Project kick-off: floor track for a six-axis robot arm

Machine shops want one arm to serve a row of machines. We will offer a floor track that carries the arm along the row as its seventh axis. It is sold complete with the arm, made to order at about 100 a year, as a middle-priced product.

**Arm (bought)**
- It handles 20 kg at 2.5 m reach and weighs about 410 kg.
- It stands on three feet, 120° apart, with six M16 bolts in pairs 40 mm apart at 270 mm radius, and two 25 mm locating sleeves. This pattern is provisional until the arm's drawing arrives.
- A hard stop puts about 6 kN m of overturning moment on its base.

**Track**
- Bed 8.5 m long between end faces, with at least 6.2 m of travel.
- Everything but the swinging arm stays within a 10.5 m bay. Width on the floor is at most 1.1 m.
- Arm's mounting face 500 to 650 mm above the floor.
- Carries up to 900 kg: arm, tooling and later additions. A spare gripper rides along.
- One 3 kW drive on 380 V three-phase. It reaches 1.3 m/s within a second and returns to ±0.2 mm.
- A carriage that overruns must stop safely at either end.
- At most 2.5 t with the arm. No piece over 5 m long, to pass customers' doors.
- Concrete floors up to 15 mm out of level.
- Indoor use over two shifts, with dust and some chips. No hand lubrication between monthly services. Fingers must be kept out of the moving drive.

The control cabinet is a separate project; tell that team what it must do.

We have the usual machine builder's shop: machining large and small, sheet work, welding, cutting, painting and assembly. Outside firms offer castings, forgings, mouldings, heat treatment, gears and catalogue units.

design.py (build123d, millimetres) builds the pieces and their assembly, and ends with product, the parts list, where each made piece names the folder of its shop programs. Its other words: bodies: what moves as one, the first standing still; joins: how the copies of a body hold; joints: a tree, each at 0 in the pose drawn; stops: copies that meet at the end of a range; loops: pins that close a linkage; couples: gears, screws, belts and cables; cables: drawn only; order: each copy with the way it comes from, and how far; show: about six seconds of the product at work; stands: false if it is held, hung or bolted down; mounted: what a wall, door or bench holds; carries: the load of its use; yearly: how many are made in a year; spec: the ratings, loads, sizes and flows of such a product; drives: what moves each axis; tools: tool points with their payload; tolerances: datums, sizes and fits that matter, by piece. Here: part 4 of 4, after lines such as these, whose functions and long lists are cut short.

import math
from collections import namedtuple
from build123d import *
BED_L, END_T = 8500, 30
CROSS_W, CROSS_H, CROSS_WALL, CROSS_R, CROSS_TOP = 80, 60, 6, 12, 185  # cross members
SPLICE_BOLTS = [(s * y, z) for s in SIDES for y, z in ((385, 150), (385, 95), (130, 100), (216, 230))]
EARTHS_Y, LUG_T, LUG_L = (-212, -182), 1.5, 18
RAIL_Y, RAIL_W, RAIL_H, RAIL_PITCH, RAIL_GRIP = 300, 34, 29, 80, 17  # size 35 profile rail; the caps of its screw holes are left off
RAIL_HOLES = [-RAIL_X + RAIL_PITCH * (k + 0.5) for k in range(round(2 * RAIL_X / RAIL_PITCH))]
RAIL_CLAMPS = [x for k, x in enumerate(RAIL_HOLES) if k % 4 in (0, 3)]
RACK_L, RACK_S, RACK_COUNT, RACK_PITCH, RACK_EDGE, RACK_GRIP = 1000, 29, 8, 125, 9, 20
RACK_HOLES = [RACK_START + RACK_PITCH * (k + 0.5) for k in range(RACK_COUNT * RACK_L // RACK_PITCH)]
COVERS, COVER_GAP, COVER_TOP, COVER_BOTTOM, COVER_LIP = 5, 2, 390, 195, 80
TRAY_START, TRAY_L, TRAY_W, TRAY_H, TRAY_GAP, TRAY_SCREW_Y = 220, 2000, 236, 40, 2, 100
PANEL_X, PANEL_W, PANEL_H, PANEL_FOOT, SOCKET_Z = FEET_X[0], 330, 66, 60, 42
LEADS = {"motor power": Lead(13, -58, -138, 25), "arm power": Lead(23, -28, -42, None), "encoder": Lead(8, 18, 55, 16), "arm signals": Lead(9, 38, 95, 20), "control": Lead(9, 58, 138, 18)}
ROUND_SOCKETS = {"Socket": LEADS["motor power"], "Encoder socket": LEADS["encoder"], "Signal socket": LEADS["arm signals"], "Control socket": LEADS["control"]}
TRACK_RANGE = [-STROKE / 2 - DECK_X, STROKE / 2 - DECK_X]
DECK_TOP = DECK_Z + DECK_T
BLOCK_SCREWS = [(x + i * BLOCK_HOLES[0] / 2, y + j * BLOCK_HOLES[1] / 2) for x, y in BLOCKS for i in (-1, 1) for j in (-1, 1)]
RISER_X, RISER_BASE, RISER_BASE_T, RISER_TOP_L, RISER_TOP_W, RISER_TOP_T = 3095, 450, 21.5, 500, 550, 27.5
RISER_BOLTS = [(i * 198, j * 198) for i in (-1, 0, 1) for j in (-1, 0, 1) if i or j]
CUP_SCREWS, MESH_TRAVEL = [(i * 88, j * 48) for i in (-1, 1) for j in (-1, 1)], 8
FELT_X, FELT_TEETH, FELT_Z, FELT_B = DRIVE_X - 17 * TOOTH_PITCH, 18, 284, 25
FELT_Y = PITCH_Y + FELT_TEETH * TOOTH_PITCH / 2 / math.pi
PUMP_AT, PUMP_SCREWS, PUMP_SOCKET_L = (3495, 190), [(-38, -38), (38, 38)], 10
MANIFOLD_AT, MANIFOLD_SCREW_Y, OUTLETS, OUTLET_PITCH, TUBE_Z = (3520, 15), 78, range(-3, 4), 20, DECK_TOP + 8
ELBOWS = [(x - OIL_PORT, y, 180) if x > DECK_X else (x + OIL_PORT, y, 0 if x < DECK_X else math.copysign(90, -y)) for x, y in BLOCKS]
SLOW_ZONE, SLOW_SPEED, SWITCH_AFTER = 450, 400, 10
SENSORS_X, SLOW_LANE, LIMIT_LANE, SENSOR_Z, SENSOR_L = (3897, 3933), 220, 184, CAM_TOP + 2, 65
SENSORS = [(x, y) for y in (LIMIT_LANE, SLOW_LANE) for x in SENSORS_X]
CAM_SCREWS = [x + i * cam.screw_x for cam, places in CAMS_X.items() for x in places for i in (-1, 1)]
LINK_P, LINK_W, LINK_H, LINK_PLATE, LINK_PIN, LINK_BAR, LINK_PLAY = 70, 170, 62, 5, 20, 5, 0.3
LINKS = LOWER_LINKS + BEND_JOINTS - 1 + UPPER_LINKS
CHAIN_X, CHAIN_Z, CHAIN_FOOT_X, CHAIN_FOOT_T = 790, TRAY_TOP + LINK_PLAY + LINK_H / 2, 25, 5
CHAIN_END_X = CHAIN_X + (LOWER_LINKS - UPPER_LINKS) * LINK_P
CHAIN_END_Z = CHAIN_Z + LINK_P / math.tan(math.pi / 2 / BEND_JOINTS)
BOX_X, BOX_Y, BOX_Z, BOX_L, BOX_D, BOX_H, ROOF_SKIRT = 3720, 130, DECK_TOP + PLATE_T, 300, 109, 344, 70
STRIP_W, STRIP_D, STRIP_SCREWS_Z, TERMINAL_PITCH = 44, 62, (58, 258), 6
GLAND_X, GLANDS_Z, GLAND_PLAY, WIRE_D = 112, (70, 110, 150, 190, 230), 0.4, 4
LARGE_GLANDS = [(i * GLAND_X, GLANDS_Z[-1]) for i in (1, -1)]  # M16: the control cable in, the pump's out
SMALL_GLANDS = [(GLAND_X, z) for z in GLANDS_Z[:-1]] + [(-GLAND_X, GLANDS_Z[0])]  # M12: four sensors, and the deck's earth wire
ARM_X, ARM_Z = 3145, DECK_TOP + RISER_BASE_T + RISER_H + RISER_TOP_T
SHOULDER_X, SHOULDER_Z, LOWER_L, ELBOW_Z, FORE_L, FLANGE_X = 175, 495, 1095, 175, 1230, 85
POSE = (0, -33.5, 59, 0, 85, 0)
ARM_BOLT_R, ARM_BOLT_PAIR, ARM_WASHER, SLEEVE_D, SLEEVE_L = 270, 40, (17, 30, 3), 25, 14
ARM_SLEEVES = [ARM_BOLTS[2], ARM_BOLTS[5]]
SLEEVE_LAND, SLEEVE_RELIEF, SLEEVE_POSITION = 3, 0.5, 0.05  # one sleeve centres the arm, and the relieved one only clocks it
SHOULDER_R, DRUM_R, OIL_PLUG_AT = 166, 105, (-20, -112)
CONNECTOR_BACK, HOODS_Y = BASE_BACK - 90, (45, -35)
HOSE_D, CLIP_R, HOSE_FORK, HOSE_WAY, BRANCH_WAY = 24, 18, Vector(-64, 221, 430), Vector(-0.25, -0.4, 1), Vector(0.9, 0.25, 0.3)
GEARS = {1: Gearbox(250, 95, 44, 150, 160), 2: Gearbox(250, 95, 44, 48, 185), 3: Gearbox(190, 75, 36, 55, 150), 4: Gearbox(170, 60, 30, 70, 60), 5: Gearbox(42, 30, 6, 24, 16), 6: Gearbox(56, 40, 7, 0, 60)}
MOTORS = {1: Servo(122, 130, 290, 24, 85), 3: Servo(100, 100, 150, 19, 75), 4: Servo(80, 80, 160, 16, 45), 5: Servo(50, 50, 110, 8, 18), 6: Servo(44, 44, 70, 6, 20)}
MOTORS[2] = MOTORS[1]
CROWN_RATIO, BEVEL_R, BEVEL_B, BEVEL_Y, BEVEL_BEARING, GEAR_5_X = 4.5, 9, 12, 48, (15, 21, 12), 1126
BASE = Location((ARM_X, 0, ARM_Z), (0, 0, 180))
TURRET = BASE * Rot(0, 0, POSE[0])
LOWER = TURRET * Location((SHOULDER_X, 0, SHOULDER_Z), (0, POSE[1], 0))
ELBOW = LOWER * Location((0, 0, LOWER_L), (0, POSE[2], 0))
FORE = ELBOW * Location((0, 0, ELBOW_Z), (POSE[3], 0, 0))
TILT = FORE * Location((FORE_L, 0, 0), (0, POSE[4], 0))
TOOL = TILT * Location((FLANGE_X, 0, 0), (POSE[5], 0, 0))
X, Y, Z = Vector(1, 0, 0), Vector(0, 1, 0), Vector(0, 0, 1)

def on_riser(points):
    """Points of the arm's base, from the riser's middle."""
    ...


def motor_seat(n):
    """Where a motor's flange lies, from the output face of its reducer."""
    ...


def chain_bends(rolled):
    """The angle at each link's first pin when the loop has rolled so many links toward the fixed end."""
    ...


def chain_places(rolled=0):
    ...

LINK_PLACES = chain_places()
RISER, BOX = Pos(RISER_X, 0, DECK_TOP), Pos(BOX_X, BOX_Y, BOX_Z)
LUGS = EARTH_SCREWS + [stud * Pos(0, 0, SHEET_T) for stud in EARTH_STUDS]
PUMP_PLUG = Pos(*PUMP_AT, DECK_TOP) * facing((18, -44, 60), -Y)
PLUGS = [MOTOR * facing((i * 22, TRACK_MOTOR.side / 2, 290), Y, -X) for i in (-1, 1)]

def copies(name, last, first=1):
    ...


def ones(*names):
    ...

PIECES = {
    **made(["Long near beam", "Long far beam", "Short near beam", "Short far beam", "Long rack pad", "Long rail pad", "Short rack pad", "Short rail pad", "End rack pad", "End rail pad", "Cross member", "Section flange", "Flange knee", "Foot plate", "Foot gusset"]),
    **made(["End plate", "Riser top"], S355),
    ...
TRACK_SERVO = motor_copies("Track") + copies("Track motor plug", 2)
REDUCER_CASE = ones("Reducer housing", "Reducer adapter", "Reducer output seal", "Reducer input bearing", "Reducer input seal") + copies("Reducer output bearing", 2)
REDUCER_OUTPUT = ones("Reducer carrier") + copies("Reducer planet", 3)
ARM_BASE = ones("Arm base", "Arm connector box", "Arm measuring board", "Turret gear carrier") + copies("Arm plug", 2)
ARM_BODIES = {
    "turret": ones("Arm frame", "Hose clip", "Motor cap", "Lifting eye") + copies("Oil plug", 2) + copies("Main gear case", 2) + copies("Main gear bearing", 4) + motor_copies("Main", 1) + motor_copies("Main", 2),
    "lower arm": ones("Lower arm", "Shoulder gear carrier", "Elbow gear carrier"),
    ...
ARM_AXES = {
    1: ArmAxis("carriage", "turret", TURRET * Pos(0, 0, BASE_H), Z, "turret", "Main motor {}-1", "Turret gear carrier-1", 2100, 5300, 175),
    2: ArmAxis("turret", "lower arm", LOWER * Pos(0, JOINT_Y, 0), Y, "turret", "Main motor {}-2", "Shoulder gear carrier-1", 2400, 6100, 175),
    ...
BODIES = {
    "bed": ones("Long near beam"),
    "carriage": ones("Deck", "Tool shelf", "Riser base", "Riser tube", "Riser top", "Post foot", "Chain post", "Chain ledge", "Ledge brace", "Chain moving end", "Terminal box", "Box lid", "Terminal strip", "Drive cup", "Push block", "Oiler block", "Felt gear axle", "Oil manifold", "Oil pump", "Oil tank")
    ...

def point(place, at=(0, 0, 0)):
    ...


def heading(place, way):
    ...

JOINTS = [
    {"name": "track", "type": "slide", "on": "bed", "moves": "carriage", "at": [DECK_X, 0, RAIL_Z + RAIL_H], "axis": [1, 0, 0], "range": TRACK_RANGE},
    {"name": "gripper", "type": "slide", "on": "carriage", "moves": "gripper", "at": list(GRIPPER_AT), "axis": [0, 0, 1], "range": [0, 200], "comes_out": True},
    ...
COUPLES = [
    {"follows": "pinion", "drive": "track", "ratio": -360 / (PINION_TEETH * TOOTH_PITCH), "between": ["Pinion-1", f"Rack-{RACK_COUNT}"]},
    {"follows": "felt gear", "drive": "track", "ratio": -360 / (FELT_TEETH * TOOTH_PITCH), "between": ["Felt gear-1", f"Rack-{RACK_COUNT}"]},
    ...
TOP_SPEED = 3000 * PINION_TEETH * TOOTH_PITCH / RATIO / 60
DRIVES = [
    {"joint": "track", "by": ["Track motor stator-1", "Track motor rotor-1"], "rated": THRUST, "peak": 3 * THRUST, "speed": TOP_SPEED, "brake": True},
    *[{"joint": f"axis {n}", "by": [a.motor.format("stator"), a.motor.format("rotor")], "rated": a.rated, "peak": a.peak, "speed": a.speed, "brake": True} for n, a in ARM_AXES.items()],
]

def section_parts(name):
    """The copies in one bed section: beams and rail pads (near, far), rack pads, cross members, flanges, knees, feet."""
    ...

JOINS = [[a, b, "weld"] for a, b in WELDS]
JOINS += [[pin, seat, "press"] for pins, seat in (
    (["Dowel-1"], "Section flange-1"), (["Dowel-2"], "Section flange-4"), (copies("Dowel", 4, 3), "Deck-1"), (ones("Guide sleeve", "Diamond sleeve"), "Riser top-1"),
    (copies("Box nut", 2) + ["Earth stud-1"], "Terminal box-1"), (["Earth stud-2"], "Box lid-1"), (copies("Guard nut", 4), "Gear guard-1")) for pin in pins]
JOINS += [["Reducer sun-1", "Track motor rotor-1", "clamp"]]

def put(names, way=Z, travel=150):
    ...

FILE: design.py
def weld_section(name):
    """The floor plates hang on the feet by their studs, and come down with the section."""
    beams, pads, rack_pads, crosses, flanges, knees, feet = section_parts(name)
    gussets = lambda side: [f"Foot gusset-{g}" for f in feet[side::2] for g in (2 * f - 1, 2 * f)]
    pairs = lambda piece: [f"{piece}-{k}" for f in feet for k in (2 * f - 1, 2 * f)]
    return {"group": f"{name.lower()} section", "steps": [
        {"put": beams[:1]}, put(crosses, Y, 50), put(beams[1:], Y, 50), put(flanges[:1], -X, 50), put(flanges[1:], X, 50), put(pads, Z, 50), put(rack_pads, Z, 50), put(knees, -Z, 100),
        put(gussets(0), -Z, 80), put(gussets(1), -Z, 80), put([f"Foot plate-{f}" for f in feet], -Z, 50),
        put([f"Levelling lock nut-{f}" for f in feet], Z, 350), put([f"Levelling screw-{f}" for f in feet], Z, 400),
        put([f"Floor plate-{f}" for f in feet], -Z, 50), put(pairs("Holding stud")), put(pairs("Stud washer"), Z, 100), put(pairs("Stud nut"), Z, 100)]}


ORDER = [
    weld_section("Long"), {"put": ["@long section"]}, weld_section("Short"), put(["@short section"], -X, 100),
    put(["Dowel-1"], -X, 50), put(["Dowel-2"], X, 50), put(copies("Splice bolt", len(SPLICE_BOLTS)), X, 70), put(copies("Splice nut", len(SPLICE_BOLTS)), -X, 30), put(copies("Anchor", 40)),
    put(["Long rail-1", "Long rail-3"]), put(["Long rail-2", "Long rail-4"]), put(copies("Short rail", 2)), put(copies("Rail clamp", 2 * len(RAIL_CLAMPS))), put(copies("Rail screw", 2 * len(RAIL_HOLES))),
    put(copies("Rack", RACK_COUNT)[::2], Y, 60), put(copies("Rack", RACK_COUNT)[1::2], Y, 60), put(copies("Rack screw", len(RACK_HOLES))),
    put(ones("Entry tray", "End tray"), Z, 200), put(copies("Tray screw", 8), Z, 200),
    put(ones("Socket panel"), Z, 200), put(copies("Panel screw", 2), Z, 200),
    put(ones("Power socket", *ROUND_SOCKETS), -X, 60), put(copies("Socket screw", 4), -X, 40), put([f"{name} nut-1" for name in ROUND_SOCKETS], X, 30),
    put(copies("Earth lug", 3), Z, 200), put(copies("Earth screw", 3), Z, 200),
    put(copies("Limit cam", 2) + copies("Slow cam", 2), -Y, 40), put(copies("Cam screw", len(CAM_SCREWS)), -Y, 100),
    put(copies("Runner block", 2), X, 1450), put(copies("Runner block", 4, 3), X, 950), put(copies("Runner block", 6, 5), X, 450),
    {"group": "deck", "steps": [{"put": ones("Deck")}, put(ones("Guard bar"), -Z, 50), put(copies("Guard bar screw", 2))]},
    put(copies("Port ring", 6)), put(["@deck"]), put(copies("Block screw", len(BLOCK_SCREWS))),
    put(copies("Striker", 2)), put(copies("Striker screw", 4), X, 40), put(copies("Striker", 4, 3)), put(copies("Striker screw", 8, 5), -X, 40),
    {"group": "oiler", "steps": [{"put": ones("Oiler block")}, put(ones("Felt gear axle", "Felt gear"), -Z, 40)]}, put(["@oiler"], Y, 80), put(copies("Oiler screw", 2)),
    {"group": "drive", "steps": [
        {"put": ones("Drive cup")}, put(REDUCER_CASE + REDUCER_OUTPUT + ones("Reducer sun")), put(copies("Reducer screw", 8), -Z, 100),
        put(ones("Pinion"), -Z, 80), put(ones("End washer"), -Z, 30), put(ones("Lock washer"), -Z, 30), put(ones("Pinion screw"), -Z, 50)]},
    {"put": ["@drive"], "path": [[0, MESH_TRAVEL, 0], [0, 0, 200]]}, put(copies("Cup washer", 4), Z, 200), put(copies("Cup screw", 4), Z, 200),
    {"group": "guard", "steps": [{"put": ones("Gear guard")}, put(copies("Guard nut", 4), -Z, 100)]},
    {"put": ["@guard"], "path": [[0, 130, 0], [-1700, 0, 0], [0, 0, 300]]}, put(copies("Guard screw", 4)),
    {"group": "push block", "steps": [{"put": ones("Push block")}, put(copies("Push lock nut", 2), Y, 20), put(copies("Push screw", 2), Y, 70)]}, put(["@push block"], Y, 40), put(copies("Push block screw", 2), Z, 200),
    put(TRACK_SERVO + ones("Track motor rotor")), put(copies("Motor screw", 4), Z, 40), put(ones("Clamp screw"), Y, 90),
    put(copies("Oil elbow", 6) + ones("Long oil elbow")), put(ones("Oil manifold")), put(copies("Manifold screw", 2)), put(ones("Oil pump", "Oil tank", "Pump plug")), put(copies("Pump screw", 2), Z, 250),
    put(copies("Limit sensor", 4)), put(copies("Sensor nut", 4)), put(["Earth lug-4"]), put(["Earth screw-4"]),
    {"group": "terminal box", "steps": [
        {"put": ones("Terminal box")}, put(copies("Box nut", 2), -Y, 20), put(["Earth stud-1"], -Y, 20), put(ones("Box floor"), -Z, 30), put(ones("Box frame"), Y, 50), put(ones("Box roof"), Z, 100),
        put(["Earth lug-5"], Y), put(["Earth nut-1"], Y), put(ones("Terminal strip"), Y), put(copies("Box screw", 2), Y),
        put(copies("Large gland", 2) + copies("Small gland", 5), -Y, 30), put(copies("Large gland nut", 2) + copies("Small gland nut", 5), Y, 30)]},
    {"group": "lid", "steps": [{"put": ones("Box lid")}, put(["Earth stud-2"], Y, 20), put(["Earth lug-6"], -Y), put(["Earth nut-2"], -Y)]},
    put(["@terminal box"]), put(copies("Deck screw", 8, 5), Z, 400), put(ones("Box gasket"), Y, 20), put(["@lid"], Y, 20), put(copies("Lid screw", 8), Y, 30),
    {"group": "post", "steps": [{"put": ones("Post foot")}, put(ones("Chain post")), put(ones("Chain ledge")), put(ones("Ledge brace"), X)]}, put(["@post"]),
    put(copies("Post screw", 4), Z, 500), put(ones("Edge grommet"), Z, 30), put(ones("Tool shelf")), put(copies("Deck screw", 4), Z, 60), put(ones("Gripper nest")), put(copies("Nest washer", 2)), put(copies("Nest screw", 2)),
    {"group": "riser", "steps": [{"put": ones("Riser base")}, put(ones("Riser tube")), put(copies("Riser rib", 8), Z, 200), put(ones("Riser top"))]},
    put(copies("Dowel", 4, 3)), put(["@riser"]), put(ones("Guide sleeve", "Diamond sleeve")),
    *[{"put": [f"Riser bolt-{k}"], "path": [[0, 0, 55], [x / 2, y / 2, 0], [0, 0, 250]]} for k, (x, y) in enumerate(RISER_BOLTS, 1)],
    put(ones("Chain fixed end"), Z, 200), put(ones("Chain moving end")), put(copies("Chain screw", 2) + copies("Ledge screw", 2), Z, 200),
    *[{"put": [link], "in_place": "opened"} for link in copies("Chain link", LINKS)],
    {"group": "near end", "steps": [{"put": ["End plate-1"]}, put(copies("Buffer", 2), -X, 60), put(copies("Buffer nut", 2), X, 30)]},
    put(["@near end"], X, 60), put(copies("End bolt", 4), X, 70),
    {"group": "far end", "steps": [{"put": ["End plate-2"]}, put(copies("Buffer", 4, 3), X, 60), put(copies("Buffer nut", 4, 3), -X, 30)]},
    put(["@far end"], -X, 100), put(copies("End bolt", 8, 5), -X, 70),
    put(copies("Cover", COVERS), -Y), put(copies("Cover", 2 * COVERS, COVERS + 1), Y), put(copies("Cover screw", 15), -Y, 30), put(copies("Cover screw", 30, 16), Y, 30),
    put(ARM_BASE + [c for body in ARM_BODIES.values() for c in body] + [a.motor.format("rotor") for a in ARM_AXES.values()], Z, 300),
    put(copies("Arm washer", 6), Z, 30), put(copies("Arm bolt", 6), Z, 80),
    put(ones("Gripper")),
]


def via(body, place, *stations):
    return [[body, point(place, at), heading(place, way)] for at, way in stations]


def cable(d, finish, *runs):
    return {"d": d, "finish": finish, "through": [station for run in runs for station in run]}


HERE = Location()
STRIP_Y = BOX_Y + 56
CABLE_BEND = 72  # three diameters of the thickest lead
CHAIN_MOUTH = CHAIN_END_X - 42
DROP_X = CHAIN_MOUTH - CABLE_BEND


def through_chain(name, *stations):
    """In one length from its socket in the bed, along its lane of the chain, down the post and on."""
    d, lane, socket, _ = LEADS[name]
    return cable(
        d, "black rubber",
        via("bed", HERE, ((PANEL_X + PANEL_FOOT / 2 + 10, socket, CROSS_TOP + SOCKET_Z), X), ((TRAY_START + 80, lane, CHAIN_Z), X), ((CHAIN_X - LINK_P / 2, lane, CHAIN_Z), X)),
        *[via(f"link {n + 1}", place, ((LINK_P / 2, lane, 0), X)) for n, place in enumerate(LINK_PLACES)],
        via("carriage", HERE, ((CHAIN_MOUTH, lane, CHAIN_END_Z), -X), ((DROP_X, lane, CHAIN_END_Z - CABLE_BEND), -Z), *stations))


def into_box(x, z):
    """Through the gland there to the terminal strip."""
    way, gland = X * -math.copysign(1, x), Vector(BOX_X + x, BOX_Y, BOX_Z + z)
    inside = Vector(BOX_X + x, STRIP_Y, BOX_Z + z)
    return (gland - Y * 30, Y), (gland + Y * 12, Y), (inside + way * 44, way), (inside + way * (GLAND_X - STRIP_W / 2), way)


def into_arm(name, k):
    entry, low = Vector(point(BASE, (CONNECTOR_BACK - 28, HOODS_Y[k], 30))), ARM_Z + 20 - CABLE_BEND
    lane = LEADS[name].lane
    return ((DROP_X, lane, low + CABLE_BEND), -Z), ((DROP_X - CABLE_BEND, lane, low), -X), ((entry.X + CABLE_BEND, entry.Y, low), -X), (entry - Z * 10, Z), (entry, Z)


def into_motor(name, k):
    """A half circle, up into the plug."""
    entry = Vector(point(PLUGS[k], (0, -55, 24)))
    start, end = Vector(DROP_X, LEADS[name].lane, entry.Z - 40), entry - Z * 40
    return (start, -Z), ((start + end - Z * (end - start).length) / 2, end - start), (end, Z), (entry, Z)


def sensor_lead(at, gland):
    """Up from the sensor, between the box and the post, and round into its gland."""
    z, x = BOX_Z + gland[1], BOX_X + BOX_L / 2 + 18
    return cable(WIRE_D, "grey rubber", via("carriage", HERE, ((*at, SENSOR_Z + SENSOR_L), Z), ((*at, z - 35), Z), ((x, BOX_Y, z), -Y), ((x, BOX_Y - 30, z), -Y), ((x - 28, BOX_Y - 58, z), -X), *into_box(*gland)))


def oil_tube(outlet, elbow, *stations):
    x, y, angle = elbow
    end = Location((x, y, TUBE_Z), (0, 0, angle))
    start = (MANIFOLD_AT[0] - 24, MANIFOLD_AT[1] + outlet * OUTLET_PITCH, TUBE_Z)
    return cable(4, "copper", via("carriage", HERE, (start, -X), *[((u, v, TUBE_Z), way) for u, v, way in stations]), via("carriage", end, ((14, 0, 0), -X)))


def earth_wire(body, lug, *stations):
    return cable(4, "#9ab82a rubber", via(body, HERE, *stations), via(body, LUGS[lug], ((LUG_L, 0, 3), -X)))


def up_axis_1(y):
    return via("carriage", BASE, ((CONNECTOR_BACK + 33, y, 55), X), ((-55, y, 55), X), ((0, y, 110), Z)) + via("turret", TURRET, ((0, y, 222), Z))


# The cabinet, with isolator, a breaker for each drive and a 24 V 10 A supply with two fuses, stands apart; it and the floor cables,
# whose spare length lies coiled in the bed until the track is installed, are left out
# Rails, all from the cabinet, whose stop circuit (two channels, safe torque off, the gates of the cell's fence) cuts both machines:
#   380 V 3-phase, 6.5 A rated and 20 A peak: track servo drive -> M25 socket -> motor power cable (4 x 2.5 + brake pair) -> track motor.
#   380 V 3-phase, 25 A peak an axis: the six arm drives -> 24-pole socket -> arm power cable (19 x 2.5 + brake pair) -> arm harness -> motors 1 to 6.
#   24 V 4.2 A, fused at 6.3 A: the seven brakes, by the drives' brake outputs and the pairs (2 x 1) in the power cables.
#   24 V 0.6 A, fused at 2 A: pump (0.5 A, a PLC output), its level switch and the sensors by the M18 socket and the control cable (12 x 0.5).
#   24 V inputs, normally closed, in the control cable: two overtravel sensors into the stop circuit, two slow-down sensors into its speed monitor.
#   5 V 0.3 A: track encoder by the M16 socket and the encoder cable; the arm's resolvers by its measuring board, the arm signal cable and the M20 socket.
#   Earth: a core in each power cable, to motor and arm, and in the control cable; wires of their own to both bed sections, the deck, the box and its lid.
# Power and feedback cables run to their plugs with their screens unbroken; only the control cable ends in the terminal box.
CABLES = [
    through_chain("arm power", *into_arm("arm power", 0)), through_chain("arm signals", *into_arm("arm signals", 1)),
    through_chain("motor power", *into_motor("motor power", 1)), through_chain("encoder", *into_motor("encoder", 0)),
    through_chain("control", ((DROP_X - 24, BOX_Y - 74, 700), (-0.6, 0, -1)), ((BOX_X + GLAND_X, BOX_Y - 70, BOX_Z + GLANDS_Z[-1] + 40), (-0.3, 0, -1)), *into_box(*LARGE_GLANDS[0])),
    cable(LEADS["control"].d, "black rubber", via("carriage", HERE, (point(PUMP_PLUG, (0, 0, -PUMP_SOCKET_L)), -Y), (point(PUMP_PLUG, (0, 0, 28)), -Y), ((PUMP_AT[0] + 18, 75, 470), Z), ((3570, 55, 570), (1, 0, 1)), *into_box(*LARGE_GLANDS[1]))),
    *[sensor_lead(at, gland) for at, gland in zip(SENSORS, SMALL_GLANDS)],
    earth_wire("bed", 0, ((PANEL_X + PANEL_FOOT / 2 + 10, LEADS["motor power"].socket - 9, CROSS_TOP + SOCKET_Z), X), ((PANEL_X + 85, EARTHS_Y[1], CROSS_TOP + 25), -Y)),
    earth_wire("bed", 2, (point(LUGS[1], (LUG_L, 0, 3)), -X)),
    earth_wire("carriage", 3, *[(at, -way) for at, way in reversed(into_box(*SMALL_GLANDS[-1]))]),
    earth_wire("carriage", 4, (point(BOX, (-STRIP_W / 2, 12, 118)), -X)),
    earth_wire("carriage", 5, (point(BOX, (-STRIP_W / 2, 45, 245)), -X), (point(BOX, (-75, 75, 245)), Y), (point(BOX, (-45, 100, 205)), -Z)),
    cable(4, "copper", via("carriage", HERE, ((PUMP_AT[0] - 18, PUMP_AT[1] - 52, DECK_TOP + 60), -Y), ((*MANIFOLD_AT, DECK_TOP + 28), -Z))),
    oil_tube(-3, (FELT_X, FELT_Y, 90), (3466, -80, -Y), (3520, -125, X)),
    oil_tube(-2, ELBOWS[4], (3438, -85, -Y), (3438, -230, -Y), (3508, -RAIL_Y, X)),
    oil_tube(-1, ELBOWS[2], (ELBOWS[2][0], -95, -Y)),
    oil_tube(0, ELBOWS[0], (3378, -105, -Y), (3378, -220, -Y), (3298, -RAIL_Y, -X)),
    oil_tube(1, ELBOWS[1], (3378, 150, Y), (3378, 220, Y), (3298, RAIL_Y, -X)),
    oil_tube(2, ELBOWS[3], (ELBOWS[3][0], 142, Y)),
    oil_tube(3, ELBOWS[5], (3438, 135, Y), (3438, 230, Y), (3508, RAIL_Y, X)),
    cable(12, "black rubber", up_axis_1(-9), via("turret", TURRET, ((-55, -42, 275), -X), ((-222, -42, 275), -X))),
    cable(HOSE_D, "#2a2a2a rubber", via("turret", TURRET, ((-240, 12, 272), Y), ((-150, 200, 284), (0.8, 0.55, 0.2)), ((-62, 235, 385), (0.15, -0.25, 1)), (HOSE_FORK, HOSE_WAY), ((-120, 150, 520), (-0.45, -0.75, 0.55)), ((-160, 61, 560), -Y))),
    cable(16, "#2a2a2a rubber", via("turret", TURRET, (HOSE_FORK + BRANCH_WAY * CLIP_R, BRANCH_WAY), ((55, 318, 500), BRANCH_WAY))),
    cable(14, "black rubber", up_axis_1(9), via("turret", TURRET, ((85, 15, 345), (1, 0, 0.8)), ((SHOULDER_X, 18, SHOULDER_Z - 50), Z), ((SHOULDER_X, -32, SHOULDER_Z), -Y)),
          via("lower arm", LOWER, ((0, -150, 0), -Y), ((0, -200, 50), Z), ((0, -200, LOWER_L - 50), Z), ((0, -150, LOWER_L), Y)), via("elbow", ELBOW, ((0, -53, 0), Y), ((0, -5, 48), Z), ((0, -5, DRUM_R), Z))),
    cable(8, "black rubber", via("elbow", ELBOW, ((0, 16, DRUM_R + 14), Y), ((-GEARS[3].offset, 110, MOTORS[3].side / 2), -Z))),
    cable(8, "black rubber", via("elbow", ELBOW, ((10, 0, DRUM_R + 28), Z), ((25, 0, ELBOW_Z + GEARS[4].offset - MOTORS[4].side / 2), Z))),
    cable(8, "black rubber", via("elbow", ELBOW, ((24, -5, DRUM_R + 14), X), ((150, 0, ELBOW_Z), X)), via("forearm", FORE, ((300, 0, 0), X), ((880, 0, 0), X), ((GEAR_5_X - motor_seat(5) - MOTORS[5].length, 16, 0), X))),
    cable(5, "black rubber", via("forearm", FORE, ((1005, BEVEL_Y - GEARS[5].offset - MOTORS[5].side / 2, 0), -Y), ((1062, -56, 0), X), ((1135, -56, 0), X), ((FORE_L - 18, -62, 0), X), ((FORE_L, -44, 0), Y)), via("wrist", TILT, ((0, -MOTORS[6].side / 2, 0), Y))),
]


def arm_at(angles):
    return {f"axis {n}": angle - POSE[n - 1] for n, angle in enumerate(angles, 1)}


def track_at(rolled):
    pin = chain_places(rolled)[-2].position
    links = {f"link {k + 1}": bend - drawn for k, (bend, drawn) in enumerate(zip(chain_bends(rolled), chain_bends(0))) if k != LINKS - 2}
    return {"track": round(pin.X - math.sqrt((2 * LINK_P) ** 2 - (pin.Z - CHAIN_END_Z) ** 2) - CHAIN_END_X, 4), **links}


PICK, LIFTED, ARRIVING, PLACE = (90, 40, 15, 0, 35, 90), (70, -5, 10, 70, 60, 180), (-60, 5, 5, -70, 50, -90), (-90, 45, 5, 0, 40, -180)
STEPS_A_LINK = 3
STEPS = STEPS_A_LINK * round(-TRACK_RANGE[0] / 2 / LINK_P)


def show_step(k):
    step = 2 * LINK_P / STEPS_A_LINK
    gone, start, end = k * step, SLOW_ZONE - TRACK_RANGE[1], -TRACK_RANGE[0] - SLOW_ZONE
    a, b, x0, x1 = (PICK, LIFTED, 0, start) if gone < start else (LIFTED, ARRIVING, start, end) if gone < end else (ARRIVING, PLACE, end, STEPS * step)
    speed = min(TOP_SPEED, math.sqrt(SLOW_SPEED**2 + 2 * 3000 * max(0, min(gone - step - start, end - gone))))
    return {"move": {**track_at(k / STEPS_A_LINK), **arm_at([u + (v - u) * (gone - x0) / (x1 - x0) for u, v in zip(a, b)])}, "seconds": math.ceil(1000 * step / speed) / 1000, "steady": True}


SHOW = [{"move": arm_at(PICK), "seconds": 1}, *[show_step(k) for k in range(1, STEPS + 1)]]

product = {
    "name": "Floor track (seventh axis) 8.5 m with six-axis arm",
    "yearly": 100,
    "pieces": PIECES,
    "bodies": BODIES,
    "joins": JOINS,
    "joints": JOINTS,
    "stops": [{"joint": "gripper", "at": 0, "between": ["Gripper-1", "Tool shelf-1"]}],
    "couples": COUPLES,
    "loops": [{"between": [f"link {LINKS}", "carriage"], "at": [CHAIN_END_X, 0, CHAIN_END_Z], "axis": [0, 1, 0]}],
    "drives": DRIVES,
    "tools": [{"on": "Tool flange-1", "at": point(TOOL), "payload_kg": 20}],
    "carries": [{"on": ["Tool flange-1"], "newtons": 200}],
    "cables": CABLES,
    "order": ORDER,
    "show": SHOW,
    "tolerances": {
        "Riser top": {"general": "ISO 2768-mK", "features": [{"at": [x, y, RISER_TOP_T - SLEEVE_L / 4], "size": "H7", "position": SLEEVE_POSITION} for x, y in on_riser(ARM_SLEEVES)]},
        "together": [["Deck", "Riser base"], ["Section flange", "Section flange"]],
    },
    "stands": False,
    "mounted": copies("Floor plate", 20) + copies("Anchor", 40),
    "spec": {
        "size": [BED_L, None, None], "grams": 2262000, "volts": 380, "watts": 3000, "mates": [["Tool flange-1", "PCD 50"]],
        "flows": [{"of": "oil", "bar": 10, "in": [FELT_X, FELT_Y + 10, TUBE_Z], "out": [FELT_X, FELT_Y, FELT_Z + 14], "bore": 2}],
    },
}
